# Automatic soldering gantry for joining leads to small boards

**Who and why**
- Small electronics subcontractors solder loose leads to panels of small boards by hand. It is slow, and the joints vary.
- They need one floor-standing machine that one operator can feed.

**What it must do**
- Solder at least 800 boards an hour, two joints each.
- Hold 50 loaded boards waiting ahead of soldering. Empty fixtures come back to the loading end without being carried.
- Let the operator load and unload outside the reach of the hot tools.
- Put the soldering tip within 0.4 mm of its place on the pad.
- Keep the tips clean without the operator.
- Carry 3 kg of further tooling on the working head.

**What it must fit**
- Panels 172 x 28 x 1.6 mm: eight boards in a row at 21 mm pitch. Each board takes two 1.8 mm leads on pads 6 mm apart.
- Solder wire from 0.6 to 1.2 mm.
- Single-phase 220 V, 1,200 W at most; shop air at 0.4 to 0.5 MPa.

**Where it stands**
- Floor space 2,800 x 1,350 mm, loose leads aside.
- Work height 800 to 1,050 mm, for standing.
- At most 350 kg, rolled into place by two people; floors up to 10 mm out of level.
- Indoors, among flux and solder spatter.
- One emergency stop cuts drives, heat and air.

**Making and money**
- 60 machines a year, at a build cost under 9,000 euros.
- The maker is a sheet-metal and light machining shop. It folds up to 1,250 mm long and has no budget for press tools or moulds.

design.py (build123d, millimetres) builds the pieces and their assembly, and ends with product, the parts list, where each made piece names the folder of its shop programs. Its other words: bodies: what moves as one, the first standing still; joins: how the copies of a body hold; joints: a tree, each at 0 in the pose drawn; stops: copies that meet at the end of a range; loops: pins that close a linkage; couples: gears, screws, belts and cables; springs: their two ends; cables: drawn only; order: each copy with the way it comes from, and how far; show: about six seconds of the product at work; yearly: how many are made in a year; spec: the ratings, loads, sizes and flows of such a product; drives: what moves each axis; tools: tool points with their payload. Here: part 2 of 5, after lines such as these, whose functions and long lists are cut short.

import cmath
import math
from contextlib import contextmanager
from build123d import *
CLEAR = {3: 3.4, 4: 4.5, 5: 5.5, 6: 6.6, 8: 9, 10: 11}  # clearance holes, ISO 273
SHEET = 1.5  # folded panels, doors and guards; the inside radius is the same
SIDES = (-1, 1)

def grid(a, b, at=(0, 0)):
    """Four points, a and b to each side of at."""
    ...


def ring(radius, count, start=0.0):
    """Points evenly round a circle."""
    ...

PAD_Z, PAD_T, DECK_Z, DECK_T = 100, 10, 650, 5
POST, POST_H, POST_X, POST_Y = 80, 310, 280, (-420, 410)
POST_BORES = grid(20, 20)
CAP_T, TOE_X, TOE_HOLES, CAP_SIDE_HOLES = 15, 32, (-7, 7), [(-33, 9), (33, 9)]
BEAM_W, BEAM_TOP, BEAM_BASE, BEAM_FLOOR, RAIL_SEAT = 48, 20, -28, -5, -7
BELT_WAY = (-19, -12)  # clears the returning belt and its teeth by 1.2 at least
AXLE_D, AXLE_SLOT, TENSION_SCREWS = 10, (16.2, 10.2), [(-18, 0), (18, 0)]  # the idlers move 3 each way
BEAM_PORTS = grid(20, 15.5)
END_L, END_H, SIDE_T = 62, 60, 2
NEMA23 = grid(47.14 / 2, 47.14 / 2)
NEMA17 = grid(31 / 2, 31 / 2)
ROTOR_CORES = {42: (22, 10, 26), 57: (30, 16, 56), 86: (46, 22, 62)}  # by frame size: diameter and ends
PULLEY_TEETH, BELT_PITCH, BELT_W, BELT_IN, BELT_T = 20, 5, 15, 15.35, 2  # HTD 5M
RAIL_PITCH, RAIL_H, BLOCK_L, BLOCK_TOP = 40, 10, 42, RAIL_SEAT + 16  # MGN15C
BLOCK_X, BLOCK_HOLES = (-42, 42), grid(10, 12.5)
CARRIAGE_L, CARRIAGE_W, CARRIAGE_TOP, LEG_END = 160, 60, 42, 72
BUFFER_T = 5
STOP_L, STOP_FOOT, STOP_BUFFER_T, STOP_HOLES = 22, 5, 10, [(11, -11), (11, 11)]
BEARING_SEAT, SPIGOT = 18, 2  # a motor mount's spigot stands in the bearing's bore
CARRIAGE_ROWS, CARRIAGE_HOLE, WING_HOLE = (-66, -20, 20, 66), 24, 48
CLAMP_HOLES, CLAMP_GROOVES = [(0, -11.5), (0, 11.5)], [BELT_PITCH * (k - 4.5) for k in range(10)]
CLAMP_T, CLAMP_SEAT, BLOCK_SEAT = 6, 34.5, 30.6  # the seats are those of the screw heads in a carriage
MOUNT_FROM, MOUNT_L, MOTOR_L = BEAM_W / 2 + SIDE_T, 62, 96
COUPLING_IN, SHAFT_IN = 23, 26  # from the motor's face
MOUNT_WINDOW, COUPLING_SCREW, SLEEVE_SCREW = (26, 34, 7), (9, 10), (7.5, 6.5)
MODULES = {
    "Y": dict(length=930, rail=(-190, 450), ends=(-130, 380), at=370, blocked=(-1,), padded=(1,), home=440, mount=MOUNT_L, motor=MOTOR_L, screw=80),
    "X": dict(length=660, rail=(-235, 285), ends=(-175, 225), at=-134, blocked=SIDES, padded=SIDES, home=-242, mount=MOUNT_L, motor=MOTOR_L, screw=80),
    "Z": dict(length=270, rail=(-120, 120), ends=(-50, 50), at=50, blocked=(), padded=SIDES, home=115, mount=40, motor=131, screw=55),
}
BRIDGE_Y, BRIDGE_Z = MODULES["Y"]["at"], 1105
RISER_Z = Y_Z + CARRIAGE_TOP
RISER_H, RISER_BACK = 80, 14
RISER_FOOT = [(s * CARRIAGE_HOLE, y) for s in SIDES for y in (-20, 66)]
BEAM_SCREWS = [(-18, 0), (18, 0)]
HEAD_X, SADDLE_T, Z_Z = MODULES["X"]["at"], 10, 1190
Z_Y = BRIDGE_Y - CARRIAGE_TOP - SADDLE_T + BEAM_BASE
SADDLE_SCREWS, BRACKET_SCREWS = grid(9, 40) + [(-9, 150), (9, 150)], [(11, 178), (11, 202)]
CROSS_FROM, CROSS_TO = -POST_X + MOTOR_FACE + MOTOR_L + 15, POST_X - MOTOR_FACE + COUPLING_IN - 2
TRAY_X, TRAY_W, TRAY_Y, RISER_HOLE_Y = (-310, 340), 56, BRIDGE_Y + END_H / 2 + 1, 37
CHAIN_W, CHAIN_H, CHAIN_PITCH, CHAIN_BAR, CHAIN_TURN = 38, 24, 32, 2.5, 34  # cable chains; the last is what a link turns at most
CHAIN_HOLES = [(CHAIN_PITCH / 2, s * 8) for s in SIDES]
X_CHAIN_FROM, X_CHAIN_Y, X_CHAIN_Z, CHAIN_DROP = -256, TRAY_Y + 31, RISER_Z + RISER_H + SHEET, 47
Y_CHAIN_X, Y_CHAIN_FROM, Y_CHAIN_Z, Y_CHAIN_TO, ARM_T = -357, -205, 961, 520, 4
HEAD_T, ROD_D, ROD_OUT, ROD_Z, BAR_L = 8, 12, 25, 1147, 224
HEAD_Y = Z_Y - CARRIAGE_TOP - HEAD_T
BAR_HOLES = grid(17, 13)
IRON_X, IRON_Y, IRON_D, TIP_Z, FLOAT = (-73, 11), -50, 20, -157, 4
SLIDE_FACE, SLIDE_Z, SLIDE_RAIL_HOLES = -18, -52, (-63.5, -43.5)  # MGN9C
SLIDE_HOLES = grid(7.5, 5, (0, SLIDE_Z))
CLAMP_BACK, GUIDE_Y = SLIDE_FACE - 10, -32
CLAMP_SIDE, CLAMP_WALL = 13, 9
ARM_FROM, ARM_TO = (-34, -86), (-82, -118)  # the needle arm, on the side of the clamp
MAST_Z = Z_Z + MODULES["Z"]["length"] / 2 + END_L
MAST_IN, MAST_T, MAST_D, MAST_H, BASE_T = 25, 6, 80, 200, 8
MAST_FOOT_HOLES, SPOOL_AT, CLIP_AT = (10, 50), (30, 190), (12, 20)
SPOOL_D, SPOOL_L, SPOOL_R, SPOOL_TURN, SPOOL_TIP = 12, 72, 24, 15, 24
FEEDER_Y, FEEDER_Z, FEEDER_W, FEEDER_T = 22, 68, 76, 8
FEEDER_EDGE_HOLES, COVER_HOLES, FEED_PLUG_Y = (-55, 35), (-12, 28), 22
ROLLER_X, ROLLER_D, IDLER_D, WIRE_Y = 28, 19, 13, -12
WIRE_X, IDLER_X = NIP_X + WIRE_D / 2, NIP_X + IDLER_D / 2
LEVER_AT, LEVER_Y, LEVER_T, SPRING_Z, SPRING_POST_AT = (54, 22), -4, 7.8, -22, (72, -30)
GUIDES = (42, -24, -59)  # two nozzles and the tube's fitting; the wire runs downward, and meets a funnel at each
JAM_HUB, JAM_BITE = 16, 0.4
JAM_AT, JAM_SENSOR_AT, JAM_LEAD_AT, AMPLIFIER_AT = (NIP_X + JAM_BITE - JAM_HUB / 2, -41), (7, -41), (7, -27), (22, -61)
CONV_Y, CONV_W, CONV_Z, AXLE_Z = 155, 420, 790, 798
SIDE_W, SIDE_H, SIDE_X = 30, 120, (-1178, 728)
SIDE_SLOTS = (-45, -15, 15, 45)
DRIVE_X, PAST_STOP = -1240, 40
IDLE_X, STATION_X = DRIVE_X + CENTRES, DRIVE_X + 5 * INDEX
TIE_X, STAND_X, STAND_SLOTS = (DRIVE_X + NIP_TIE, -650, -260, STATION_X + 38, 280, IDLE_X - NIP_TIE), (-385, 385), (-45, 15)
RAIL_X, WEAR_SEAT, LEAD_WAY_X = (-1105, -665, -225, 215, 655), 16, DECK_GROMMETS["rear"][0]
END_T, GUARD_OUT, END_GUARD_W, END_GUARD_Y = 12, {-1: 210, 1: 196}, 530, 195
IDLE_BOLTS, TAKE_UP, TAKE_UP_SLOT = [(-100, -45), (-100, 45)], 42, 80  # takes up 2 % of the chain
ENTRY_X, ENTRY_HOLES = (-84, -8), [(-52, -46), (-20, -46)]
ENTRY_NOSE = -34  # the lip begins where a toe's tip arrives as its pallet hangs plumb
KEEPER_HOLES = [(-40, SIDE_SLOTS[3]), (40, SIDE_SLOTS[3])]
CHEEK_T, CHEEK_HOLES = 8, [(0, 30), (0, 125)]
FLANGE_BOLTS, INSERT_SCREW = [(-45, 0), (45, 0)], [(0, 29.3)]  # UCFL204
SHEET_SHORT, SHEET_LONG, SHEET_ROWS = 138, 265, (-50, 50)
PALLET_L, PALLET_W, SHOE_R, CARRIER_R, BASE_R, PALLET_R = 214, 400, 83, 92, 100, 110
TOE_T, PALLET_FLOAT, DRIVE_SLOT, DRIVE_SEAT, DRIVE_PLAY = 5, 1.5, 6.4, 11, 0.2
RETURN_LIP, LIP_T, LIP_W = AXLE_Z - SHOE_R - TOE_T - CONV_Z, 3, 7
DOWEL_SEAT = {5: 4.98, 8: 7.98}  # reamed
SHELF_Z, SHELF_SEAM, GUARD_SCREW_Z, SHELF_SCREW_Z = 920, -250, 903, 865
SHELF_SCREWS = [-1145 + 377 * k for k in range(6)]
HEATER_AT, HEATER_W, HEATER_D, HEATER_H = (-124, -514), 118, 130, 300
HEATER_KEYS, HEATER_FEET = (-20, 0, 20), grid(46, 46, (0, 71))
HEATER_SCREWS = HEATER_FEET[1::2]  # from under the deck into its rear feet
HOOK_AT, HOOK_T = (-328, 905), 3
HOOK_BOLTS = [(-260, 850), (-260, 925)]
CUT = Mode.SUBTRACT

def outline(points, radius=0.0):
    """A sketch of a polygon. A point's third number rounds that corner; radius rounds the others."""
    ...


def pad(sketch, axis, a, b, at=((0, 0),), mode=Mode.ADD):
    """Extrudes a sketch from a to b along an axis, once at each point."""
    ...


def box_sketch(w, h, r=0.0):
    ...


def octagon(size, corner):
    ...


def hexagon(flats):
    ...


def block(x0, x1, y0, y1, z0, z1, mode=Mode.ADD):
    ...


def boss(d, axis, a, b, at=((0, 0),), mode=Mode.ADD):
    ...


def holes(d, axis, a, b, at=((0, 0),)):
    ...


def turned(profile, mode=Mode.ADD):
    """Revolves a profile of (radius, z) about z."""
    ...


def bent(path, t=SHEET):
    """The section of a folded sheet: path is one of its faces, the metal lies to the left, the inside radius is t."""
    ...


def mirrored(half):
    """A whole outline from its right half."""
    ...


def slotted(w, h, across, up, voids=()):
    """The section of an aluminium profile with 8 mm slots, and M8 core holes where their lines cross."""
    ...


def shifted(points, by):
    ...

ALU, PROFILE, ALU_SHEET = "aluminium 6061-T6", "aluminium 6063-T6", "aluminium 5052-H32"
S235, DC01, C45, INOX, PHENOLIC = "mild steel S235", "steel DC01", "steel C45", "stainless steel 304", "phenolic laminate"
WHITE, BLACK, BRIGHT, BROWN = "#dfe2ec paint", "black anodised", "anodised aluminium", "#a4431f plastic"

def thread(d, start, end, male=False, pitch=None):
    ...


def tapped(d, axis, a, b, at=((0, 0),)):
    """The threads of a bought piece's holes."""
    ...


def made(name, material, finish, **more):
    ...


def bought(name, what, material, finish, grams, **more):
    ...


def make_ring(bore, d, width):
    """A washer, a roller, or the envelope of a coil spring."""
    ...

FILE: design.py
# ---------------------------------------------------------------- operator's units

HEATER = "two-channel soldering temperature controller 220 V, 2 x 200 W, 180 to 450 C, with fuse and cut-out"


@bought("Controller case", HEATER, "steel", "#d6d8dc paint", 3600, threads=tapped(4, "z", 0, 10, HEATER_SCREWS))
def make_controller_case():
    with BuildPart() as p:
        pad(box_sketch(HEATER_W, HEATER_H, 4), "y", 0, HEATER_D, [(0, 10 + HEATER_H / 2)])
        pad(box_sketch(HEATER_W - 6, HEATER_H - 8), "y", 0, 2, [(0, 10 + HEATER_H / 2)], CUT)
        boss(16, "z", 0, 10, HEATER_FEET)
        holes(4, "z", 0, 10, HEATER_SCREWS)
        pad(box_sketch(3.5, 20, 1.5), "x", HEATER_W / 2 - 2, HEATER_W / 2, [(34 + 7 * k, 38) for k in range(9)], CUT)
        for s in SIDES:
            boss(6, "x", s * HEATER_W / 2, s * (HEATER_W / 2 + 1.5), [(16, 22), (116, 22), (116, 120), (116, 215), (116, 298)])
    return p.part


@bought("Controller front", HEATER, "PC", "#22242a plastic", 70)
def make_controller_front():
    with BuildPart() as p:
        pad(box_sketch(HEATER_W - 6, HEATER_H - 8), "y", 0, 2, [(0, 10 + HEATER_H / 2)])
    return p.part


@bought("Controller display", HEATER, "glass", "#3f8088 plastic", 15)
def make_controller_display():
    with BuildPart() as p:
        pad(box_sketch(60, 46, 2), "y", -1, 0, [(0, 240)])
    return p.part


@bought("Controller key", HEATER, "PC", "#dcd43c plastic", 1)
def make_controller_key():
    with BuildPart() as p:
        boss(14, "y", -2.5, 0, [(0, 198)])
    return p.part


@bought("Controller switch", HEATER, "PC", "#b81c28 plastic", 5)
def make_controller_switch():
    with BuildPart() as p:
        pad(outline([(0, 108), (-3, 108), (-3, 120), (-7, 132), (0, 132)]), "x", 24, 44)
    return p.part


PENDANT = "teach pendant 24 V 3 W with display and keypad, RS232"


@bought("Pendant case", PENDANT, "ABS", "#1e1f24 plastic", 420)
def make_pendant_case():
    with BuildPart() as p:
        half = [(47, -238, 12), (47, -118, 10), (63, -98, 14), (63, -12, 16), (34, -6), (22, 16, 14)]
        pad(outline(mirrored(half)), "y", -30, 0)
        fillet(p.faces().sort_by(Axis.Y)[0].edges(), 4)
        pad(box_sketch(80, 10), "z", -6, 20, [(0, -26), (0, -4)], CUT)
        pad(box_sketch(30, 10, 4.5), "y", -30, 0, [(0, -1)], CUT)  # hanging eye
        boss(22, "z", -262, -236, [(0, -14)])
        boss(14, "z", -278, -262, [(0, -14)])
        pad(box_sketch(98, 66, 3), "y", -30, -28, [(0, -56)], CUT)
    return p.part


@bought("Pendant screen", PENDANT, "glass", "#45474d plastic", 20)
def make_pendant_screen():
    with BuildPart() as p:
        pad(box_sketch(98, 66, 3), "y", -29, -28, [(0, -56)])
    return p.part


@bought("Pendant keypad", PENDANT, "PET", "#8dbbe8 plastic", 15)
def make_pendant_keypad():
    with BuildPart() as p:
        pad(box_sketch(78, 120, 4), "y", -30.6, -30, [(0, -170)])
        pad(box_sketch(13, 11), "y", -32, -30.6, [(18 * (i - 1.5), -125 - 15.5 * j) for i in range(4) for j in range(7)])
    return p.part


@made("Pendant bracket", S235, WHITE)
def make_pendant_bracket():
    """Its left flange is the hook."""
    t = HOOK_T
    with BuildPart() as p:
        pad(bent([(92, -70), (92, 0), (-t / 2, 0), (-t / 2, -66)], t), "z", -80, 35)
        block(-t, 44, -61, 0, 4, 35, CUT)
        pad(outline([(-60, 7.5), (-60, 35), (-66, 35), (-66, 7.5)]), "x", -t, t, mode=CUT)
        pad(outline([(0, -80), (0, -40), (-26, -40), (-36, -2), (-66, -2), (-66, -80)]), "x", -t, 44, mode=CUT)
        holes(CLEAR[6], "y", -t, 0, shifted(HOOK_BOLTS, (-HOOK_AT[0], -HOOK_AT[1])))
    return p.part


# ---------------------------------------------------------------- posts and linear modules


@made("Post", PROFILE, BRIGHT)
def make_post():
    arm = [(9, 9), (37, 9), (37, -9)]
    cross = [(x * c - y * s, x * s + y * c) for c, s in ((1, 0), (0, -1), (-1, 0), (0, 1)) for x, y in arm]
    with BuildPart() as p:
        pad(slotted(POST, POST, (-20, 20), (-20, 20), [outline(cross[::-1])]), "z", 0, POST_H)
        holes(8, "z", 0, 22, POST_BORES)
        holes(8, "z", POST_H - 22, POST_H, POST_BORES)
    return p.part


@made("Post cap", ALU, BLACK)
def make_post_cap():
    with BuildPart() as p:
        pad(box_sketch(POST, POST, 2), "z", 0, CAP_T)
        holes(CLEAR[8], "z", 0, CAP_T, POST_BORES)
        holes(14, "z", CAP_T - 9, CAP_T, POST_BORES)
        holes(5, "z", 0, CAP_T, [(s * TOE_X, y) for s in SIDES for y in TOE_HOLES])
        holes(4, "x", -POST / 2, 12 - POST / 2, CAP_SIDE_HOLES)  # for the chain shelf
    return p.part


@made("Toe clamp", ALU, BLACK)
def make_toe_clamp():
    with BuildPart() as p:
        block(-7.8, 8, -20, 20, 0.6, 7.6)
        block(5, 8, -20, 20, 0, 0.6)  # heel
        block(-10.2, -7.8, -20, 20, 5, 7.6)  # toe, in the beam's groove
        holes(CLEAR[5], "z", 0, 8, [(0, y) for y in TOE_HOLES])
    return p.part


def module_beam(axis, screws=()):
    """The channel of a module: rail seat with a datum shoulder, a hollow for the returning belt, grooves for toe clamps, four screw ports."""
    end, side = MODULES[axis]["length"] / 2, BEAM_W / 2
    half = [(side - 1, BEAM_BASE), (side, BEAM_BASE + 1), (side, -23), (side - 2.5, -23), (side - 2.5, -20), (side, -20), (side, -3), (side - 1, -2), (side, -1),
            (side, BEAM_TOP - 2), (side - 2, BEAM_TOP), (16, BEAM_TOP), (16, 11), (20.5, 8), (20.5, BEAM_FLOOR)]
    pad(outline(mirrored(half)), "x", -end, end)
    block(-end, end, -7.5, 8, RAIL_SEAT, BEAM_FLOOR, CUT)  # the rail is pushed against the nearer shoulder as it is screwed down
    block(-end, end, -15, 15, *BELT_WAY, CUT)
    holes(3.3, "x", -end, end, BEAM_PORTS)
    for s in SIDES:
        holes(4, "x", s * end, s * (end - 14), BEAM_PORTS)
    holes(3, "z", BELT_WAY[1], RAIL_SEAT, [(x, 0) for x in rail_holes(axis)])
    for s in MODULES[axis]["blocked"]:
        holes(4, "z", BELT_WAY[1], BEAM_FLOOR, [(stop_x(axis, s) + s * x, y) for x, y in STOP_HOLES])
    holes(3, "y", -side, -20, [(MODULES[axis]["home"], 4)])
    if screws:
        holes(5, "z", BEAM_BASE, BELT_WAY[0], screws)


def rail_holes(axis):
    first, last = MODULES[axis]["rail"]
    return list(range(first, last + 1, RAIL_PITCH))


def stop_x(axis, end):
    """The inner face of a stop block."""
    return MODULES[axis]["ends"][end > 0] + end * (LEG_END + STOP_BUFFER_T)


def pulley_x(axis):
    return (MODULES[axis]["length"] + END_L) / 2


@made("Y beam", PROFILE, BLACK)
def make_y_beam():
    with BuildPart() as p:
        module_beam("Y")
    return p.part


@made("X beam", PROFILE, BLACK)
def make_x_beam():
    with BuildPart() as p:
        module_beam("X", [at for s in SIDES for at in shifted(BEAM_SCREWS, (s * POST_X, 0))])
    return p.part


@made("Z beam", PROFILE, BLACK)
def make_z_beam():
    with BuildPart() as p:
        module_beam("Z", [(BRIDGE_Z - Z_Z + z, x) for x, z in SADDLE_SCREWS])
    return p.part


def make_rail(axis):
    at, top = [(x, 0) for x in rail_holes(axis)], RAIL_SEAT + RAIL_H
    with BuildPart() as p:
        pad(outline(mirrored([(7.5, 0), (7.5, 5.5), (6.3, 6.7), (7.5, 7.9), (7.5, RAIL_H)])), "x", at[0][0] - 12, at[-1][0] + 12, [(0, RAIL_SEAT)])
        holes(3.5, "z", RAIL_SEAT, top, at)
        holes(6, "z", top - 4.5, top, at)
    return p.part


def make_belt(axis):  # an open length whose ends meet in the belt clamp; drawn as a loop without teeth
    with BuildPart() as p:
        with BuildSketch(Plane.XZ):
            SlotCenterToCenter(2 * pulley_x(axis), 2 * (BELT_IN + BELT_T))
            SlotCenterToCenter(2 * pulley_x(axis), 2 * BELT_IN, mode=CUT)
        extrude(amount=BELT_W / 2, both=True)
    return p.part


for letter, module in MODULES.items():
    rail_length, belt_length = module["rail"][1] - module["rail"][0] + 24, (round(4 * pulley_x(letter) / BELT_PITCH) + PULLEY_TEETH) * BELT_PITCH
    bought(f"{letter} rail", f"linear guide rail MGN15 x {rail_length}, hardened and ground", "steel", "steel", round(1.06 * rail_length))
    bought(f"{letter} belt", f"toothed belt HTD 5M x 15, steel cord, {belt_length} long", "TPU", "#2c2d30 plastic", round(0.06 * belt_length))


@bought("Guide block", "linear guide ball block MGN15C", "steel", "steel", 59, threads=tapped(3, "z", BLOCK_TOP, BLOCK_TOP - 4, BLOCK_HOLES))
def make_guide_block():
    with BuildPart() as p:
        half = [(16, 16), (16, 4), (7.53, 4), (7.53, 5.52), (6.35, 6.7), (7.53, 7.88), (7.53, RAIL_H + 0.03)]
        pad(outline(mirrored(half)), "x", -BLOCK_L / 2, BLOCK_L / 2, [(0, RAIL_SEAT)])
        holes(3, "z", BLOCK_TOP - 4, BLOCK_TOP, BLOCK_HOLES)
    return p.part


@bought("Buffer", "self-adhesive polyurethane buffer pad 48 x 10 x 5", "PU", "#1e6fb8 plastic", 2)
def make_buffer():
    """On an end block, where the carriage's plate meets it."""
    with BuildPart() as p:
        pad(box_sketch(BEAM_W, END_H / 2 - BEAM_TOP, 1), "x", -BUFFER_T, 0, [(0, (END_H / 2 + BEAM_TOP) / 2)])
    return p.part


def stop_section():
    """It stands on the beam's floor, and the belt runs through its notch."""
    return outline(mirrored([(15, BEAM_FLOOR), (15, BEAM_TOP), (8.5, BEAM_TOP), (8.5, 12)]))


@made("Stop block", ALU, BLACK)
def make_stop_block():  # ends a stroke short of the end block
    with BuildPart() as p:
        pad(stop_section(), "x", 0, 6)
        block(0, STOP_L, -15, 15, BEAM_FLOOR, STOP_FOOT)
        holes(CLEAR[4], "z", BEAM_FLOOR, STOP_FOOT, STOP_HOLES)
    return p.part


@made("Stop buffer", "rubber NBR", "black rubber")
def make_stop_buffer():  # 70 Shore A: a carriage's legs press it in by 4 from full speed
    with BuildPart() as p:
        pad(stop_section(), "x", -STOP_BUFFER_T, 0)
    return p.part


@bought("Proximity switch", "inductive proximity switch 24 V NPN, flat, 4 mm on any metal, with plug", "PBT", "black plastic", 12)
def make_proximity_switch():
    with BuildPart() as p:
        block(-6, 6, -7, 0, -8, 16)
        holes(3.2, "y", -7, 0)
    return p.part


def carriage(plate):
    top, leg = CARRIAGE_TOP, 44
    pad(plate, "z", BEAM_TOP + 1, top)
    pad(box_sketch(leg, 7.4), "z", BLOCK_TOP, top, grid(LEG_END - leg / 2, 11.8))  # legs, astride the belt; they stand out beyond the guide blocks
    pad(box_sketch(2 * LEG_END, 31), "z", BELT_IN + BELT_T, top)  # the belt clamp's anvil
    screws = [at for x in BLOCK_X for at in shifted(BLOCK_HOLES, (x, 0))]
    holes(CLEAR[3], "z", BLOCK_TOP, top, screws)
    holes(6.5, "z", BLOCK_SEAT, top, screws)
    holes(CLEAR[4], "z", BLOCK_TOP, top, CLAMP_HOLES)
    holes(7.5, "z", CLAMP_SEAT, top, CLAMP_HOLES)


@made("Carriage", ALU, BLACK)
def make_carriage():
    with BuildPart() as p:
        carriage(box_sketch(CARRIAGE_L, CARRIAGE_W, 3))
        holes(5, "z", BEAM_TOP, CARRIAGE_TOP, grid(CARRIAGE_ROWS[-1], CARRIAGE_HOLE))
    return p.part


@made("Y carriage", ALU, BLACK)
def make_y_carriage():
    """Its narrow nose lets the Z unit come up to the beam."""
    end, side, nose = CARRIAGE_L / 2, CARRIAGE_W / 2, BEAM_W / 2 - 1
    half = [(end, side, 3), (-38, side, 3), (-46, nose, 6), (-end, nose, 3)]
    with BuildPart() as p:
        carriage(outline(half + [(x, -y, r) for x, y, r in half[::-1]]))
        holes(5, "z", BEAM_TOP, CARRIAGE_TOP, [(along, across) for across, along in RISER_FOOT])
    return p.part


@made("Z carriage", ALU, BLACK)
def make_z_carriage():
    with BuildPart() as p:
        pad(box_sketch(CARRIAGE_L, 2 * WING_HOLE + 14, 3), "z", CARRIAGE_TOP - 9, CARRIAGE_TOP)
        carriage(box_sketch(CARRIAGE_L, CARRIAGE_W, 3))
        holes(5, "z", BEAM_TOP, CARRIAGE_TOP, [(x, s * WING_HOLE) for x in CARRIAGE_ROWS for s in SIDES])
    return p.part


@made("Belt clamp", ALU, BLACK)
def make_belt_clamp():  # grooved for five teeth of each belt end
    with BuildPart() as p:
        block(-26, 26, -15, 15, -CLAMP_T, 0)
        pad(box_sketch(3, BELT_W + 3, 1.5), "z", -2, 0, [(x, 0) for x in CLAMP_GROOVES], CUT)
        holes(4, "z", -CLAMP_T, 0, CLAMP_HOLES)
    return p.part


def pulley_housing():
    """Its mouth faces -x."""
    pad(box_sketch(END_L, END_H), "y", -BEAM_W / 2, BEAM_W / 2)
    pad(box_sketch(24, 44, 6.5), "x", -END_L / 2, 22, mode=CUT)
    holes(CLEAR[4], "x", -END_L / 2, END_L / 2, BEAM_PORTS)
    for s in SIDES:
        holes(4, "y", s * BEAM_W / 2, s * (BEAM_W / 2 - 15), NEMA23)


@made("End block", ALU, BLACK)
def make_end_block():
    with BuildPart() as p:
        pulley_housing()
        holes(22, "y", -BEAM_W / 2, BEAM_W / 2)  # H7 for two 6900 bearings, which a cover and the motor mount hold against the shaft's shoulders
        chamfer([e for e in p.edges().filter_by(GeomType.CIRCLE) if abs(e.radius - 11) < 0.01 and abs(e.arc_center.Y) > 20], 0.4)
    return p.part


@made("Idler block", ALU, BLACK)
def make_idler_block():
    """Two screws draw the idler's axle along its slots and tension the belt to 120 N."""
    with BuildPart() as p:
        pulley_housing()
        pad(box_sketch(*AXLE_SLOT, AXLE_SLOT[1] / 2), "y", -BEAM_W / 2, BEAM_W / 2, mode=CUT)
        holes(CLEAR[4], "x", 0, END_L / 2, TENSION_SCREWS)
    return p.part


@made("Bearing cover", ALU_SHEET, BLACK)
def make_bearing_cover():
    with BuildPart() as p:
        pad(box_sketch(END_L, END_H, 5), "z", 0, SIDE_T)
        holes(17, "z", 0, SIDE_T)
        holes(CLEAR[4], "z", 0, SIDE_T, NEMA23)
    return p.part


@bought("Bearing shim", "shim ring DIN 988, 16 x 22 x 2", "steel", "steel", 3)
def make_bearing_shim():  # takes the spigot's place in the module without a motor
    return make_ring(16, 21.9, SPIGOT)


def pulley_shaft(mount):
    """Journals 10 k5 for the bearings, 12 g6 with a flat for the pulley, 8 for the coupling."""
    far, near, end = -BEARING_SEAT, BEARING_SEAT - SPIGOT, MOUNT_FROM + mount - SHAFT_IN
    turned([(0, -26), (4.5, -26), (5, -25.5), (5, far), (5.69, far), (5.99, far + 0.3), (5.99, near - 0.3), (5.69, near), (5, near), (5, 25.5), (4.5, 26),
            (4, 26), (4, end - 0.5), (3.5, end), (0, end)])
    block(-7, -5, -6, 6, -5, 5, CUT)


@made("Pulley shaft", C45, "steel")
def make_pulley_shaft():
    with BuildPart() as p:
        pulley_shaft(MOUNT_L)
    return p.part


@made("Z pulley shaft", C45, "steel")
def make_z_pulley_shaft():
    with BuildPart() as p:
        pulley_shaft(MODULES["Z"]["mount"])
    return p.part


@made("Idler shaft", C45, "steel")
def make_idler_shaft():
    with BuildPart() as p:
        boss(AXLE_D, "y", 0.5 - BEAM_W / 2, BEAM_W / 2 - 0.5)
        holes(4, "x", -AXLE_D, AXLE_D, TENSION_SCREWS)
    return p.part


@made("Cross shaft", C45, "steel")
def make_cross_shaft():
    length = CROSS_TO - CROSS_FROM
    with BuildPart() as p:
        end = [(0, 0), (3.5, 0), (4, 0.5), (4, 28), (4.7, 28), (5, 28.3)]
        turned(end + [(r, length - z) for r, z in end[::-1]])
    return p.part


def toothed_rim():
    boss(2 * BELT_IN, "z", -8.5, 8.5)
    holes(3.2, "z", -8.5, 8.5, ring(BELT_IN - 0.6, PULLEY_TEETH))
    for s in SIDES:
        boss(35, "z", s * 8.5, s * 10.5)


@bought("Pulley", "toothed pulley HTD 5M, 20 teeth, 12 bore, flanged", "aluminium", "aluminium", 34, threads=tapped(4, "x", -13, -6))
def make_pulley():
    with BuildPart() as p:
        toothed_rim()
        holes(12, "z", -11, 11)
        holes(4, "x", -18, 0)
    return p.part


IDLER_PULLEY = "toothed idler pulley HTD 5M, 20 teeth, on two sealed ball bearings, 10 bore, with spacers"


@bought("Idler pulley", IDLER_PULLEY, "aluminium", "aluminium", 30)
def make_idler_pulley():
    with BuildPart() as p:
        toothed_rim()
        holes(13.1, "z", -11, 11)
        holes(16.1, "z", -8.05, 8.05)
    return p.part


@bought("Idler hub", IDLER_PULLEY, "steel", "steel", 12)
def make_idler_hub():
    with BuildPart() as p:
        boss(13, "z", -11.9, 11.9)
        boss(16, "z", -8, 8)
        holes(AXLE_D + 0.02, "z", -12, 12)
    return p.part


def clamp_hubs(x, z):
    """A slit in each end of a coupling, with the hole for an M3 screw across it."""
    for s in SIDES:
        block(0, 15, -0.5, 0.5, s * (z - 5), s * 15, CUT)
        holes(6, "y", 4, 15, [(x, s * z)])
        holes(CLEAR[3], "y", 0, 4, [(x, s * z)])
        holes(3, "y", -15, 0, [(x, s * z)])


def hub_screws(x, z):
    return [(x, s * z) for s in SIDES]


@bought("Coupling", "clamping jaw coupling 30 x 30, bores 8 and 8, 7 N m", "aluminium", "#1f8a46 paint", 48, threads=tapped(3, "y", -0.5, -10, hub_screws(*COUPLING_SCREW)))
def make_coupling():
    with BuildPart() as p:
        turned([(4, -15), (14, -15), (15, -14), (15, -4), (14, -4), (14, 4), (15, 4), (15, 14), (14, 15), (4, 15)])
        clamp_hubs(*COUPLING_SCREW)
    return p.part


@bought("Sleeve coupling", "clamping rigid coupling 25 x 24, bores 8 and 8", "aluminium", "aluminium", 26, threads=tapped(3, "y", -0.5, -8, hub_screws(*SLEEVE_SCREW)))
def make_sleeve_coupling():
    with BuildPart() as p:
        turned([(4, -12), (12, -12), (12.5, -11.5), (12.5, 11.5), (12, 12), (4, 12)])
        clamp_hubs(*SLEEVE_SCREW)
    return p.part


def motor_mount(length):  # NEMA 23 face
    """The spigot in the end block's bearing bore, and the motor's pilot in the mount, keep both shafts in line within 0.1."""
    pad(box_sketch(57, 57, 4), "z", -SIDE_T, length)
    boss(21.96, "z", -SIDE_T - SPIGOT, -SIDE_T)
    holes(38.2, "z", 1, length)
    holes(17, "z", -SIDE_T - SPIGOT, 1)
    holes(CLEAR[5], "z", -SIDE_T, length, NEMA23)  # wide, so that the screws leave the centring to the spigots


@made("Motor mount", ALU, BLACK)
def make_motor_mount():
    with BuildPart() as p:
        motor_mount(MOUNT_L)
        pad(box_sketch(*MOUNT_WINDOW), "y", -30, 30, [(0, MOUNT_L - COUPLING_IN)], CUT)  # windows to the coupling's screws
    return p.part


@made("Z motor mount", ALU, BLACK)
def make_z_motor_mount():
    length = MODULES["Z"]["mount"]
    with BuildPart() as p:
        motor_mount(length)
        holes(7, "y", 0, 30, shifted(hub_screws(*COUPLING_SCREW), (0, length - COUPLING_IN)))  # for the key to the coupling's screws
    return p.part


def rotor_core(d, start, end, room=0.0):
    """A rotor's magnet stack; with room, the stator's bore for it."""
    boss(d + 4 * room, "z", start - room, end + room, mode=CUT if room else Mode.ADD)


def stepper(size, length, pilot, shaft, bolts, bolt_d, flange=5):
    """A stepper's case behind its face at z = 0: flange, stack, rear shield and encoder cap."""
    pad(box_sketch(size, size, 4), "z", 0, flange)
    pad(octagon(size - 0.6, size * 0.27), "z", flange, length - 30)
    pad(octagon(size, size * 0.28), "z", length - 30, length - 21)
    pad(octagon(size - 2, size * 0.27), "z", length - 21, length - 20)
    pad(octagon(size, size * 0.28), "z", length - 20, length)
    boss(pilot, "z", -1.6, 0)
    holes(size * 0.7, "z", length - 0.6, length)
    block(-8, 8, -size / 2 - 7, 0, length - 36, length - 8)  # socket for the motor and encoder plugs
    holes(bolt_d, "z", 0, flange, bolts)
    holes(shaft + 0.1, "z", -2, length - 10)
    rotor_core(*ROTOR_CORES[size], 0.1)


Y_MOTOR = "closed-loop stepper motor NEMA 23, 2 N m, 48 V 4 A, through shaft, 1000-line encoder"
X_MOTOR = "closed-loop stepper motor NEMA 23, 2 N m, 48 V 4 A, 1000-line encoder"
Z_MOTOR = "closed-loop stepper motor NEMA 23, 2 N m, 48 V 4 A, 1000-line encoder, 24 V power-off brake 2 N m"


@bought("Y motor", Y_MOTOR, "steel", "black paint", 950)
def make_y_motor():
    with BuildPart() as p:
        stepper(57, MOTOR_L, 38.1, 8, NEMA23, CLEAR[4])
        holes(8.1, "z", 0, MOTOR_L)
    return p.part


@bought("X motor", X_MOTOR, "steel", "black paint", 950)
def make_x_motor():
    with BuildPart() as p:
        stepper(57, MOTOR_L, 38.1, 8, NEMA23, CLEAR[4])
    return p.part


@bought("Z motor", Z_MOTOR, "steel", "black paint", 1350)
def make_z_motor():
    with BuildPart() as p:
        stepper(57, MODULES["Z"]["motor"], 38.1, 8, NEMA23, CLEAR[4])
    return p.part


@bought("Y rotor", Y_MOTOR, "steel", "steel", 250)
def make_y_rotor():
    with BuildPart() as p:
        boss(8, "z", -21, MOTOR_L + 13)
        rotor_core(*ROTOR_CORES[57])
    return p.part


@bought("X rotor", X_MOTOR, "steel", "steel", 250)
def make_x_rotor():
    with BuildPart() as p:
        boss(8, "z", -21, MOTOR_L - 10.1)
        rotor_core(*ROTOR_CORES[57])
    return p.part


@bought("Z rotor", Z_MOTOR, "steel", "steel", 250)
def make_z_rotor():
    return make_x_rotor()


@made("Riser", ALU, BLACK)
def make_riser():
    """Stands on a Y carriage; the X beam lies on its step and is screwed to its back."""
    back, seat = -BEAM_BASE, BRIDGE_Z - BEAM_W / 2 - RISER_Z
    with BuildPart() as p:
        pad(outline([(-35, 0), (76, 0), (76, 12), (back + RISER_BACK, 12), (back + RISER_BACK, RISER_H), (back, RISER_H), (back, seat), (-12, seat), (-12, 12), (-35, 12)]),
            "x", -CARRIAGE_W / 2, CARRIAGE_W / 2)
        holes(CLEAR[5], "z", 0, 12, RISER_FOOT)
        holes(CLEAR[5], "y", back, back + RISER_BACK, shifted(BEAM_SCREWS, (0, BRIDGE_Z - RISER_Z)))
        holes(4, "z", RISER_H - 13, RISER_H, [(0, RISER_HOLE_Y)])
    return p.part


@made("Chain tray", INOX, "stainless steel")
def make_chain_tray():
    with BuildPart() as p:
        pad(bent([(0, 0), (TRAY_W, 0), (TRAY_W, 22)]), "x", *TRAY_X)
        holes(CLEAR[4], "z", 0, SHEET, [(s * POST_X, BRIDGE_Y + RISER_HOLE_Y - TRAY_Y) for s in SIDES])
        holes(CLEAR[3], "z", 0, SHEET, shifted(CHAIN_HOLES, (X_CHAIN_FROM, X_CHAIN_Y - TRAY_Y)))
    return p.part


@made("Saddle plate", ALU, BLACK)
def make_saddle_plate():
    with BuildPart() as p:
        pad(outline(mirrored([(90, -49), (90, 49), (BEAM_W / 2, 49), (BEAM_W / 2, 216)]), 3), "y", -SADDLE_T, 0)
        holes(5, "y", -SADDLE_T, 0, BRACKET_SCREWS)
        holes(CLEAR[5], "y", -SADDLE_T, 0, grid(CARRIAGE_ROWS[-1], CARRIAGE_HOLE))
        holes(CLEAR[5], "y", -SADDLE_T, 0, SADDLE_SCREWS)
    return p.part


# ---------------------------------------------------------------- iron head


@made("Head plate", ALU, BRIGHT)
def make_head_plate():
    with BuildPart() as p:
        pad(outline(mirrored([(59, -172), (59, 76)]), 2), "y", -HEAD_T, 0)
        holes(CLEAR[5], "y", -HEAD_T, 0, [(s * WING_HOLE, z) for s in SIDES for z in CARRIAGE_ROWS])
        holes(5, "y", -HEAD_T, 0, shifted(BAR_HOLES, (0, ROD_Z - Z_Z - MODULES["Z"]["at"])))
    return p.part


@made("Rod yoke", ALU, BRIGHT)
def make_rod_yoke():
    with BuildPart() as p:
        block(-BAR_L / 2, BAR_L / 2, -13, ROD_OUT, -20, 20)
        block(12 - BAR_L / 2, BAR_L / 2 - 12, -13, ROD_OUT - 8, -20, 20, CUT)
        holes(ROD_D + 0.1, "x", -BAR_L / 2, BAR_L / 2)
        holes(CLEAR[5], "y", 0, ROD_OUT, BAR_HOLES)
        holes(10.5, "y", 0, ROD_OUT - 5, BAR_HOLES)  # the hangers slide past the heads
        holes(5, "y", -13, 0, [(s * (BAR_L / 2 - 6), 0) for s in SIDES])
    return p.part


@made("Cross rod", INOX, "stainless steel")
def make_cross_rod():
    with BuildPart() as p:
        boss(ROD_D, "x", -BAR_L / 2, BAR_L / 2)
    return p.part

@made("Iron hanger", ALU, BRIGHT)
def make_iron_hanger():
    """Its slit clamp on the cross rod sets an iron's spacing, and trims its tilt by a few degrees."""
    stop = SLIDE_Z + 14.5 + FLOAT
    with BuildPart() as p:
        pad(outline([(SLIDE_FACE, -92), (-8, -92), (-8, -12), (16, -12), (16, 12), (-6, 12), (-6, 32), (SLIDE_FACE, 32), (SLIDE_FACE, 0), (-38, 0), (-38, -8),
                     (-27, -8), (-27, stop), (SLIDE_FACE, stop)]), "x", -11, 11)
        holes(ROD_D, "x", -11, 11)
        block(-11, 11, 0, 16, -1.5, 1.5, CUT)
        holes(CLEAR[4], "z", 0, 12, [(0, 11)])
        holes(4, "z", -12, 0, [(0, 11)])
        holes(CLEAR[4], "z", -8, 0, [(0, GUIDE_Y)])
        holes(3, "y", SLIDE_FACE, -8, [(0, z) for z in SLIDE_RAIL_HOLES])
    return p.part


FLOAT_SLIDE = "miniature linear guide MGN9C x 40"


@bought("Float rail", FLOAT_SLIDE, "steel", "steel", 15)
def make_float_rail():
    at = [(0, z) for z in SLIDE_RAIL_HOLES]
    with BuildPart() as p:
        pad(outline(mirrored([(4.5, 0), (4.5, -3.5), (3.7, -4.3), (4.5, -5.1), (4.5, -6.5)])), "z", SLIDE_RAIL_HOLES[0] - 10, SLIDE_RAIL_HOLES[1] + 10)
        holes(3.5, "y", -6.5, 0, at)
        holes(6, "y", -6.5, -3, at)
    return p.part


@bought("Float block", FLOAT_SLIDE, "steel", "steel", 16, threads=tapped(3, "y", -10, -6.5, SLIDE_HOLES))
def make_float_block():
    with BuildPart() as p:
        pad(outline(mirrored([(10, -10), (10, -2), (4.53, -2), (4.53, -3.52), (3.75, -4.3), (4.53, -5.08), (4.53, -6.53)])), "z", SLIDE_Z - 14.5, SLIDE_Z + 14.5)
        holes(3, "y", -10, -6.5, SLIDE_HOLES)
    return p.part


@made("Iron clamp", ALU, BRIGHT)
def make_iron_clamp():
    with BuildPart() as p:
        block(-CLAMP_SIDE, CLAMP_SIDE, CLAMP_BACK - CLAMP_WALL, CLAMP_BACK, -66, -30)
        block(-CLAMP_SIDE, CLAMP_SIDE, IRON_Y - 20, CLAMP_BACK, -94, -66)
        holes(IRON_D, "z", -94, -66, [(0, IRON_Y)])
        block(-1.5, 1.5, IRON_Y - 20, IRON_Y, -94, -66, CUT)
        holes(CLEAR[4], "x", 0, CLAMP_SIDE, [(IRON_Y - 15, -80)])
        holes(4, "x", -CLAMP_SIDE, 0, [(IRON_Y - 15, -80)])
        holes(CLEAR[3], "y", CLAMP_BACK - CLAMP_WALL, CLAMP_BACK, SLIDE_HOLES)
        holes(3, "z", -41, -30, [(0, GUIDE_Y)])
        holes(4, "x", CLAMP_SIDE - 11, CLAMP_SIDE, [ARM_FROM])
    return p.part


FLOAT_SPRING = dict(wire=0.6, outer=6, active_coils=12, free_length=26, fitted_length=22)
LEVER_SPRING = dict(wire=0.7, outer=4.8, active_coils=9, free_length=17, fitted_length=14)


@made("Float spring", "spring steel", "steel")
def make_float_spring():
    return make_ring(FLOAT_SPRING["outer"] - 2 * FLOAT_SPRING["wire"], FLOAT_SPRING["outer"], FLOAT_SPRING["fitted_length"])


@bought("Float guide", "shoulder screw 4 x 30, M3", "steel", "steel", 4, threads=[thread(3, (0, 0, -30), (0, 0, -37), True)])
def make_float_guide():  # guides the spring; its head is the iron's lower stop
    with BuildPart() as p:
        turned([(0, -37), (1.5, -37), (1.5, -30), (1.99, -30), (1.99, 0), (3.5, 0), (3.5, 3), (0, 3)])
        pad(hexagon(2.5), "z", 1, 3, mode=CUT)
    return p.part


IRON = "induction soldering iron 48 V 200 W with sensor, earthed tip and 5-pin plug"


@bought("Iron body", IRON, "aluminium", "aluminium", 85)
def make_iron_body():
    with BuildPart() as p:
        turned([(0, -98), (9, -98), (IRON_D / 2, -97), (IRON_D / 2, 6), (8, 10), (4.5, 11), (3.5, 20), (0, 20)])
    return p.part


@bought("Iron sleeve", IRON, "stainless steel", "#8a7a62 paint", 22)
def make_iron_sleeve():
    with BuildPart() as p:
        turned([(0, -138), (4.5, -138), (5.5, -136), (5.5, -108), (8.5, -106), (8.5, -98), (0, -98)])
        pad(hexagon(14), "z", -118, -111)
        holes(7, "z", -138, -98)
    return p.part


@bought("Iron heater", IRON, "ceramic", "white plastic", 6)
def make_iron_heater():
    with BuildPart() as p:
        boss(7, "z", -128, -98)
    return p.part


@bought("Iron tip", IRON, "copper", "steel", 7)
def make_iron_tip():
    with BuildPart() as p:
        turned([(0, TIP_Z), (0.8, TIP_Z), (3.5, -144), (3.5, -128), (0, -128)])
    return p.part


@made("Needle arm", ALU_SHEET, BRIGHT)
def make_needle_arm():
    with BuildPart() as p:
        with BuildSketch(Plane.YZ):
            SlotCenterPoint((Vector(ARM_FROM) + Vector(ARM_TO)) / 2, ARM_TO, 12)
        extrude(amount=3)
        holes(CLEAR[4], "x", 0, 3, [ARM_FROM, ARM_TO])
    return p.part


@made("Needle swivel", ALU, BRIGHT)
def make_needle_swivel():
    with BuildPart() as p:
        turned([(2, 0), (4.7, 0), (5, 0.3), (5, 20.5), (4.5, 21), (2, 21)])
        holes(3.1, "y", -5, 5, [(0, CLAMP_SIDE)])
    return p.part


@bought("Feed needle", "solder feed needle, stainless, 1.3 bore, with a barb for a 4 mm tube", "stainless steel", "stainless steel", 2)
def make_feed_needle():
    with BuildPart() as p:
        turned([(0.65, -45), (0.9, -45), (0.9, -20), (1.5, -18), (1.5, 9), (1.1, 9), (1.1, 12), (1.5, 12), (1.1, 16), (0.65, 16)])
    return p.part


# ---------------------------------------------------------------- mast and wire feeders


@made("Mast base", ALU, BRIGHT)
def make_mast_base():
    with BuildPart() as p:
        pad(outline(mirrored([(MAST_IN, 0), (MAST_IN, MAST_D)]), 1), "z", 0, BASE_T)
        holes(CLEAR[4], "z", 0, BASE_T, shifted(BEAM_PORTS, (0, Z_Y - HEAD_Y)))
        holes(4, "z", 0, BASE_T, [CLIP_AT])
        for s in SIDES:
            holes(4, "x", s * MAST_IN, s * (MAST_IN - 13), [(y, BASE_T / 2) for y in MAST_FOOT_HOLES])
    return p.part


@made("Mast plate", ALU, BRIGHT)
def make_mast_plate():
    with BuildPart() as p:
        pad(box_sketch(MAST_D, MAST_H, 1), "x", -MAST_T / 2, MAST_T / 2, [(MAST_D / 2, MAST_H / 2)])
        holes(CLEAR[4], "x", -MAST_T, MAST_T, [(y, BASE_T / 2) for y in MAST_FOOT_HOLES])
        holes(CLEAR[4], "x", -MAST_T, MAST_T, [(FEEDER_Y + FEEDER_T / 2, FEEDER_Z + z) for z in FEEDER_EDGE_HOLES])
        holes(CLEAR[6], "x", -MAST_T, MAST_T, [SPOOL_AT])
        pad(box_sketch(9, 20, 4.5), "x", -MAST_T, MAST_T, [(FEEDER_Y + FEED_PLUG_Y, FEEDER_Z)], CUT)  # for the feeder's plug
    return p.part


@made("Spool pin", INOX, "stainless steel")
def make_spool_pin():  # the user fits the spools and threads the solder wire; neither is drawn
    with BuildPart() as p:
        with BuildLine(Plane.XZ):
            straight = Line((0, 0), (SPOOL_L, 0))
            bend = JernArc(straight @ 1, straight % 1, SPOOL_R, SPOOL_TURN)
            Line(bend @ 1, bend @ 1 + (bend % 1) * SPOOL_TIP)
        with BuildSketch(Plane.YZ):
            Circle(SPOOL_D / 2)
        sweep()
        holes(6, "x", 0, 14)
    return p.part


@made("Feeder plate", ALU, BRIGHT)
def make_feeder_plate():
    t = FEEDER_T / 2
    with BuildPart() as p:
        pad(outline([(0, -66), (52, -66), (52, -37, 4), (FEEDER_W, -37), (FEEDER_W, 50), (0, 50)], 1), "y", -t, t)
        holes(22.3, "y", -t, t, [(ROLLER_X, 0)])  # NEMA 17 face
        holes(CLEAR[3], "y", -t, t, shifted(NEMA17, (ROLLER_X, 0)) + [(WIRE_X, z) for z in GUIDES] + [SPRING_POST_AT, JAM_SENSOR_AT, AMPLIFIER_AT])
        holes(4, "y", -t, t, [LEVER_AT, JAM_AT])
        holes(6, "y", -t, t, [JAM_LEAD_AT])
        holes(4, "x", 0, 13, [(0, z) for z in FEEDER_EDGE_HOLES])
        holes(3, "x", FEEDER_W - 10, FEEDER_W, [(0, z) for z in COVER_HOLES])
    return p.part


@made("Feeder cover", ALU_SHEET, "#9a9da3 paint")
def make_feeder_cover():
    with BuildPart() as p:
        pad(bent([(SHEET, -4), (SHEET, 58), (2 - FEEDER_W, 58)]), "z", -42, 42)
        holes(CLEAR[3], "x", 0, SHEET, [(0, z - sum(COVER_HOLES) / 2) for z in COVER_HOLES])
    return p.part


FEED_MOTOR = "stepper motor NEMA 17, 0.4 N m, 1.5 A"


@bought("Feed motor", FEED_MOTOR, "steel", "black paint", 230, threads=tapped(3, "z", 0, 5, NEMA17))
def make_feed_motor():
    with BuildPart() as p:
        pad(octagon(42, 3), "z", 0, 40)
        boss(22, "z", -2, 0)
        block(-27, -21, -8, 8, 9.5, 18.5)  # socket
        block(-35, -27, -6, 6, 11.5, 16.5)  # plug, through the mast plate
        holes(3, "z", 0, 5, NEMA17)
        holes(5.1, "z", -2, 35)
        rotor_core(*ROTOR_CORES[42], 0.1)
    return p.part


@bought("Feed rotor", FEED_MOTOR, "steel", "steel", 50)
def make_feed_rotor():
    with BuildPart() as p:
        boss(5, "z", -24, 34.9)
        rotor_core(*ROTOR_CORES[42])
        block(-3, 3, -3, -2, -24, -8, CUT)
    return p.part


@made("Feed roller", C45, "steel")
def make_feed_roller():  # the rim is knurled and hardened
    with BuildPart() as p:
        turned([(2.51, 1), (7.2, 1), (7.5, 1.3), (7.5, 7), (ROLLER_D / 2, 9), (ROLLER_D / 2, 14.7), (ROLLER_D / 2 - 0.3, 15), (2.51, 15)])
        holes(3, "y", 0, 8, [(0, 5)])
    return p.part


@made("Pinch lever", ALU, BRIGHT)
def make_pinch_lever():
    tail = [(47, -32, 4), (60, -47, 4), (60, -64, 2), (66, -64, 2), (66, -44, 4), (54, -30, 4)]  # a thumb opens the nip here with 5 to 11 N
    with BuildPart() as p:
        pad(outline([*tail, (54, -10, 4), (60, 4, 4), (60, 28, 5), (48, 28, 5), (48, 8, 4), (39, 4, 3), (39, -4, 3), (47, -8, 4)]), "y", -LEVER_T / 2, LEVER_T / 2)
        holes(5.05, "y", -4, 4, [LEVER_AT])
        holes(4, "y", -4, 4, [(IDLER_X, 0)])
        holes(5.2, "x", 51, 54, [(0, SPRING_Z)])  # spring seat
    return p.part


IDLER = "ball-bearing stud roller 13 x 5, M4"


@bought("Idler stud", IDLER, "steel", "steel", 3, threads=[thread(4, (0, 0, 0), (0, 0, -7), True)])
def make_idler_stud():
    with BuildPart() as p:
        turned([(0, -7), (2, -7), (2, 0), (4, 0), (4, 1.35), (3, 1.35), (3, 6.45), (4, 6.45), (4, 8.5), (0, 8.5)])
        pad(hexagon(3), "z", 6, 9, mode=CUT)
    return p.part


@bought("Idler roller", IDLER, "steel", "steel", 4)
def make_idler_roller():
    return make_ring(6.06, IDLER_D, 5)


def shoulder_screw(length):
    turned([(0, -7), (2, -7), (2, 0), (2.49, 0), (2.49, length), (4.5, length), (4.5, length + 3.5), (0, length + 3.5)])
    pad(hexagon(3), "z", length + 1, length + 4, mode=CUT)


@bought("Lever pivot", "shoulder screw 5 x 8, M4", "steel", "steel", 4, threads=[thread(4, (0, 0, 0), (0, 0, -7), True)])
def make_lever_pivot():
    with BuildPart() as p:
        shoulder_screw(8)
    return p.part


@bought("Wheel pivot", "shoulder screw 5 x 20, M4", "steel", "steel", 6, threads=[thread(4, (0, 0, 0), (0, 0, -7), True)])
def make_wheel_pivot():
    with BuildPart() as p:
        shoulder_screw(20)
    return p.part


@made("Lever spring", "spring steel", "steel")
def make_lever_spring():
    return make_ring(LEVER_SPRING["outer"] - 2 * LEVER_SPRING["wire"], LEVER_SPRING["outer"], LEVER_SPRING["fitted_length"])


@made("Spring post", ALU, BRIGHT)
def make_spring_post():
    with BuildPart() as p:
        block(-4, 4, -10, 0, -5, 14)
        holes(5, "x", -4, 4, [(LEVER_Y, SPRING_Z - SPRING_POST_AT[1])])
        holes(3, "y", -10, 0)
    return p.part


@bought("Thumb screw", "knurled thumb screw M5 x 20 with a pilot point", "stainless steel", "stainless steel", 12, threads=[thread(5, (0, 0, 0), (0, 0, 20), True)])
def make_thumb_screw():
    with BuildPart() as p:
        turned([(0, -11), (1.5, -11), (1.5, 0), (2.5, 0), (2.5, 20), (5.5, 20), (5.5, 31), (4.5, 32), (0, 32)])
    return p.part


@made("Nozzle block", ALU, BRIGHT)
def make_nozzle_block():
    with BuildPart() as p:
        block(-5, 5, -17, 0, -5, 5)
        holes(6, "z", -5, 5, [(0, WIRE_Y)])
        holes(3, "y", -7, 0)
    return p.part


GUIDE_BORE, GUIDE_THREAD = 1.4, [thread(6, (0, 0, 5), (0, 0, -5), True)]  # each size of wire has its own guides, bored 0.2 over; these are for 1.2


@bought("Wire nozzle", "wire guide nozzle M6, 1.4 bore, with a 6 mm entry funnel", "brass", "chrome", 3, threads=GUIDE_THREAD)
def make_wire_nozzle():
    with BuildPart() as p:
        pad(hexagon(8), "z", 5, 9)
        turned([(0, -8), (1.2, -8), (3, -5), (3, 5), (0, 5)])
        turned([(0, -8), (GUIDE_BORE / 2, -8), (GUIDE_BORE / 2, 3), (3, 9), (0, 9)], CUT)
    return p.part


@bought("Tube fitting", "guide nozzle M6, 1.4 bore, with a 4.4 mm entry funnel and a push-in collet for a 4 mm tube", "brass", "chrome", 6, threads=GUIDE_THREAD)
def make_tube_fitting():
    with BuildPart() as p:
        turned([(2.2, -11), (2.45, -11), (2.45, -5.5), (3, -5), (3, 5), (4.75, 5), (4.75, 19), (2.05, 19), (2.05, 6), (GUIDE_BORE / 2, 6), (GUIDE_BORE / 2, -6)])
    return p.part


@made("Jam wheel", "acetal (POM)", "black plastic")
def make_jam_wheel():
    """Its hub stands in the wire's line, so the wire bends over it and turns it; a light barrier counts the holes in its disc."""
    with BuildPart() as p:
        turned([(2.55, 0), (JAM_HUB / 2 - 0.3, 0), (JAM_HUB / 2, 0.3), (JAM_HUB / 2, 18), (17, 18), (17, 19.7), (2.55, 19.7)])
        holes(3.2, "z", 18, 20, ring(13, 8, 22.5))
    return p.part


@bought("Jam sensor", "slotted light barrier 24 V NPN", "PBT", "black plastic", 4, threads=tapped(3, "y", 0, -6))
def make_jam_sensor():
    with BuildPart() as p:
        block(-4, 4, -24, 0, -4, 4)
        block(4, 12, -24, -14, -3, 3)
        block(5, 12, -21, -17.2, -3, 3, CUT)
        holes(3, "y", -6, 0)
    return p.part


@bought("Sensor box", "wire fault amplifier 24 V in a case", "ABS", "#8d9094 plastic", 30, threads=tapped(3, "y", 0, 6))
def make_sensor_box():
    with BuildPart() as p:
        block(-20, 20, 4, 42, 2, 25)
        block(-8, 8, 0, 8, -4, 6)
        holes(3, "y", 0, 6)
    return p.part


# ---------------------------------------------------------------- cable chains


DRAG_CHAIN = "cable drag chain 19 x 30, pitch 32, with end links"


def chain_link():
    """From its eyes at the origin to its pins on x; the chain bends toward +z."""
    half, top, middle = CHAIN_W / 2, CHAIN_H / 2, CHAIN_PITCH / 2
    for s in SIDES:
        pad(outline([(-top, -top, top), (middle + 3, -top), (middle + 3, top), (-top, top, top)]), "y", s * (half - 1.8), s * half)
        pad(outline([(middle - 3, -top), (CHAIN_PITCH + top, -top, top), (CHAIN_PITCH + top, top, top), (middle - 3, top)]), "y", s * (half - 4), s * (half - 2))
        block(middle - 3, middle + 3, s * (half - 4.2), s * half, -top, top)
        boss(6, "y", s * (half - 2), s * half, [(CHAIN_PITCH, 0)])
    block(1, CHAIN_PITCH - 1, 4.2 - half, half - 4.2, -top, CHAIN_BAR - top)
    holes(6.2, "y", -half, half)


@bought("Chain link", DRAG_CHAIN, "PA6", "#202124 plastic", 10)
def make_chain_link():
    with BuildPart() as p:
        chain_link()
        block(4.5, CHAIN_PITCH - 4.5, 4.2 - CHAIN_W / 2, CHAIN_W / 2 - 4.2, CHAIN_H / 2 - CHAIN_BAR, CHAIN_H / 2)
    return p.part


@bought("Chain end", DRAG_CHAIN, "PA6", "#202124 plastic", 8)
def make_chain_end():
    with BuildPart() as p:
        chain_link()
        holes(CLEAR[3], "z", -CHAIN_H / 2, 0, CHAIN_HOLES)
    return p.part


@made("Chain shelf", DC01, "black paint")
def make_chain_shelf():
    """Carries the lower run of the Y cable chain, between the left post caps."""
    middle = Y_CHAIN_X + POST_X + POST / 2
    with BuildPart() as p:
        pad(bent([(-SHEET, CHAIN_H), (-SHEET, 0), (middle - 21, 0)]), "y", POST_Y[0] - POST / 2, POST_Y[1] + 170)
        block(middle - 21, -16, POST_Y[0] - POST / 2, Y_CHAIN_FROM - 5, -SHEET, 0, CUT)
        holes(CLEAR[4], "x", -SHEET, 0, [at for y in POST_Y for at in shifted(CAP_SIDE_HOLES, (y, DECK_Z + POST_H - Y_CHAIN_Z))])
        holes(CLEAR[3], "z", -SHEET, 0, [(middle + across, Y_CHAIN_FROM + along) for along, across in CHAIN_HOLES])
    return p.part


@made("Chain arm", S235, "black paint")
def make_chain_arm():
    """From the back of the left riser to the moving end of the Y cable chain."""
    half, x, y = CARRIAGE_W / 2, Y_CHAIN_X + POST_X, Y_CHAIN_TO - BRIDGE_Y + BEAM_BASE - RISER_BACK
    with BuildPart() as p:
        pad(bent([(y, 0), (0, 0), (0, -38)], ARM_T), "x", -half, half)
        pad(outline([(half, y), (0, y + CHAIN_PITCH, 3), (x - 20, y + CHAIN_PITCH, 3), (x - 20, y, 3)]), "z", -ARM_T, 0)
        holes(CLEAR[5], "y", 0, ARM_T, shifted(BEAM_SCREWS, (0, BRIDGE_Z - RISER_Z - RISER_H)))
        holes(3, "z", -ARM_T, 0, [(x + across, y + along) for along, across in CHAIN_HOLES])
    return p.part


@made("Chain bracket", S235, "black paint")
def make_chain_bracket():
    """From the back of the saddle plate to the moving end of the X cable chain."""
    y, z = X_CHAIN_Y - BRIDGE_Y + CARRIAGE_TOP, MAST_Z - CHAIN_DROP - BRIDGE_Z + ARM_T
    with BuildPart() as p:
        pad(bent([(y + CHAIN_W / 2, z), (0, z), (0, BRACKET_SCREWS[0][1] - 11)], ARM_T), "x", -5, CHAIN_PITCH - 1)
        holes(CLEAR[5], "y", 0, ARM_T, BRACKET_SCREWS)
        holes(3, "z", z - ARM_T, z, shifted(CHAIN_HOLES, (0, y)))
    return p.part


@bought("Cable clip", "cable clamp for two 5 mm leads, 4.3 hole", "PA6", "black plastic", 1)
def make_cable_clip():
    with BuildPart() as p:
        pad(box_sketch(12.4, 7, 3.5), "y", -5, 5, [(-CLIP_AT[0], 3.5)])
        block(2 - CLIP_AT[0], 5, -5, 5, 0, 2)
        pad(box_sketch(10.2, 4.8, 2.4), "y", -5, 5, [(-CLIP_AT[0], 3.5)], CUT)
        holes(4.3, "z", 0, 2)
    return p.part


# ---------------------------------------------------------------- conveyor


@made("Conveyor beam", PROFILE, BRIGHT)
def make_conveyor_beam():
    void = outline(mirrored([(4, -8.5), (9, -4.5), (13, -4.5), (13, 4.5), (9, 4.5), (4, 8.5)]))
    with BuildPart() as p:
        pad(slotted(SIDE_W, SIDE_H, (0,), SIDE_SLOTS, [Pos(0, z) * void for z in (-30, 0, 30)]), "x", *SIDE_X)
        holes(CLEAR[8] - 0.5, "y", -SIDE_W / 2, SIDE_W / 2, [(x, 0) for x in TIE_X])
        holes(20, "y", -SIDE_W / 2, SIDE_W / 2, [(LEAD_WAY_X, 0)])  # for the station's leads
        holes(8, "x", SIDE_X[1] - TAKE_UP - 22, SIDE_X[1], [(0, SIDE_SLOTS[2])])  # for the jack screw
        holes(DOWEL_SEAT[8], "y", -SIDE_W / 2, SIDE_W / 2, [(STAND_X[0], 0)])  # its dowel slides down the stand's slot
    return p.part


@made("Cross tie", PROFILE, BRIGHT)
def make_cross_tie():
    end = CONV_W / 2 - SIDE_W
    with BuildPart() as p:
        pad(slotted(40, 40, (0,), (0,), [Pos(at) * box_sketch(7, 7) for at in grid(14, 14)]), "y", -end, end)
        for s in SIDES:
            holes(8, "y", s * end, s * (end - 22))
    return p.part


@made("Conveyor stand", PROFILE, BRIGHT)
def make_conveyor_stand():
    with BuildPart() as p:
        pad(slotted(40, 40, (0,), (0,), [Pos(at) * box_sketch(7, 7) for at in grid(14, 14)]), "z", 0, CONV_Z + 40 - DECK_Z)
        holes(8, "z", 0, 22)
        holes(CLEAR[6], "y", -20, 20, [(0, CONV_Z + z - DECK_Z) for z in STAND_SLOTS])
    return p.part


@made("Stand cheek", ALU, BRIGHT)
def make_stand_cheek():
    """Stands on the deck beside a stand. The conveyor is lowered along its slope and comes to rest on its nose, which the returning pallets clear."""
    seat, slope = CONV_Z - SIDE_H / 2 - DECK_Z, CONV_Z + 40 - DECK_Z
    with BuildPart() as p:
        pad(outline([(-20, 0, 1), (20, 0, 1), (20, slope + 18, 3), (-13, slope + 18, 2), (-20, slope), (-20, seat), (-25.5, seat), (-25.5, seat - 10, 1), (-20, seat - 12, 1)]),
            "x", -CHEEK_T / 2, CHEEK_T / 2)
        holes(CLEAR[6], "x", -CHEEK_T, CHEEK_T, CHEEK_HOLES)
    return p.part


def wear_rail(side):
    """The pallets' shoes slide on it, 1 inside its lip."""
    top = AXLE_Z + SHOE_R - CONV_Z - SIDE_H / 2
    pad(outline([(side * y, z) for y, z in ((-15, 0), (15, 0), (15, top + 7), (8, top + 7), (8, top), (-15, top))]), "x", DRIVE_X, round(IDLE_X))
    holes(CLEAR[6], "z", 0, top, [(x, 0) for x in RAIL_X])
    holes(13, "z", WEAR_SEAT, top, [(x, 0) for x in RAIL_X])


@made("Front wear rail", "HDPE", "black plastic")
def make_front_wear_rail():
    with BuildPart() as p:
        wear_rail(-1)
        holes(5, "y", -15, 15, [(x, SHELF_SCREW_Z - CONV_Z - SIDE_H / 2) for x in SHELF_SCREWS])
    return p.part


@made("Rear wear rail", "HDPE", "black plastic")
def make_rear_wear_rail():
    with BuildPart() as p:
        wear_rail(1)
    return p.part


@made("Return rail", PROFILE, "hard anodised aluminium")
def make_return_rail():  # the returning pallets hang on its lip
    lip, middle = RETURN_LIP, RAIL_X[2]
    with BuildPart() as p:
        pad(outline([(-LIP_W, lip - LIP_T), (LIP_T, lip - LIP_T), (LIP_T, -35), (0, -35), (0, lip), (-LIP_W, lip)]), "x", SIDE_X[0] - middle, middle - SIDE_X[0])
        holes(CLEAR[6], "y", 0, LIP_T, [(x - middle, SIDE_SLOTS[0]) for x in RAIL_X])
    return p.part


def entry_rail(side):
    """On a tension end plate. It takes a pallet's toe as the pallet leaves the sprocket, so the chain's slack plays no part."""
    (tail, head), nose, lip = ENTRY_X, ENTRY_NOSE, RETURN_LIP
    block(tail, head, -side * LIP_T, 0, lip - LIP_T, -36)
    block(tail, head, 0, side * SIDE_W, -56, -36)
    pad(outline([(tail, lip - LIP_T), (nose, lip - LIP_T), (nose, lip - 2), (nose - 16, lip), (tail, lip)]), "y", 0, side * LIP_W)
    holes(CLEAR[5], "y", -SIDE_W, SIDE_W, ENTRY_HOLES)


@made("Front entry rail", ALU, "hard anodised aluminium")
def make_front_entry_rail():
    with BuildPart() as p:
        entry_rail(-1)
    return p.part


@made("Rear entry rail", ALU, "hard anodised aluminium")
def make_rear_entry_rail():
    with BuildPart() as p:
        entry_rail(1)
    return p.part


@made("Pallet keeper", ALU, "hard anodised aluminium")
def make_pallet_keeper():  # at the station its lip lies 0.3 over a pallet's toe, and holds it down against the pins
    lip = AXLE_Z + SHOE_R + TOE_T + 0.3 - CONV_Z
    with BuildPart() as p:
        pad(outline([(-LIP_W, lip + LIP_T), (-LIP_W, lip), (0, lip), (0, 35), (LIP_T, 35), (LIP_T, lip + LIP_T)]), "x", -60, 60)
        holes(CLEAR[6], "y", 0, LIP_T, KEEPER_HOLES)
    return p.part


def end_plate(x0, x1, sheet_screws):
    """x from the shaft, z from the middle of the beam."""
    up = AXLE_Z - CONV_Z
    pad(box_sketch(x1 - x0, SIDE_H, 2), "y", -END_T / 2, END_T / 2, [((x0 + x1) / 2, 0)])
    holes(24, "y", -END_T, END_T, [(0, up)])
    holes(10, "y", -END_T, END_T, shifted(FLANGE_BOLTS, (0, up)))
    holes(4, "y", -END_T, END_T, [(x, z) for x in sheet_screws for z in SHEET_ROWS])
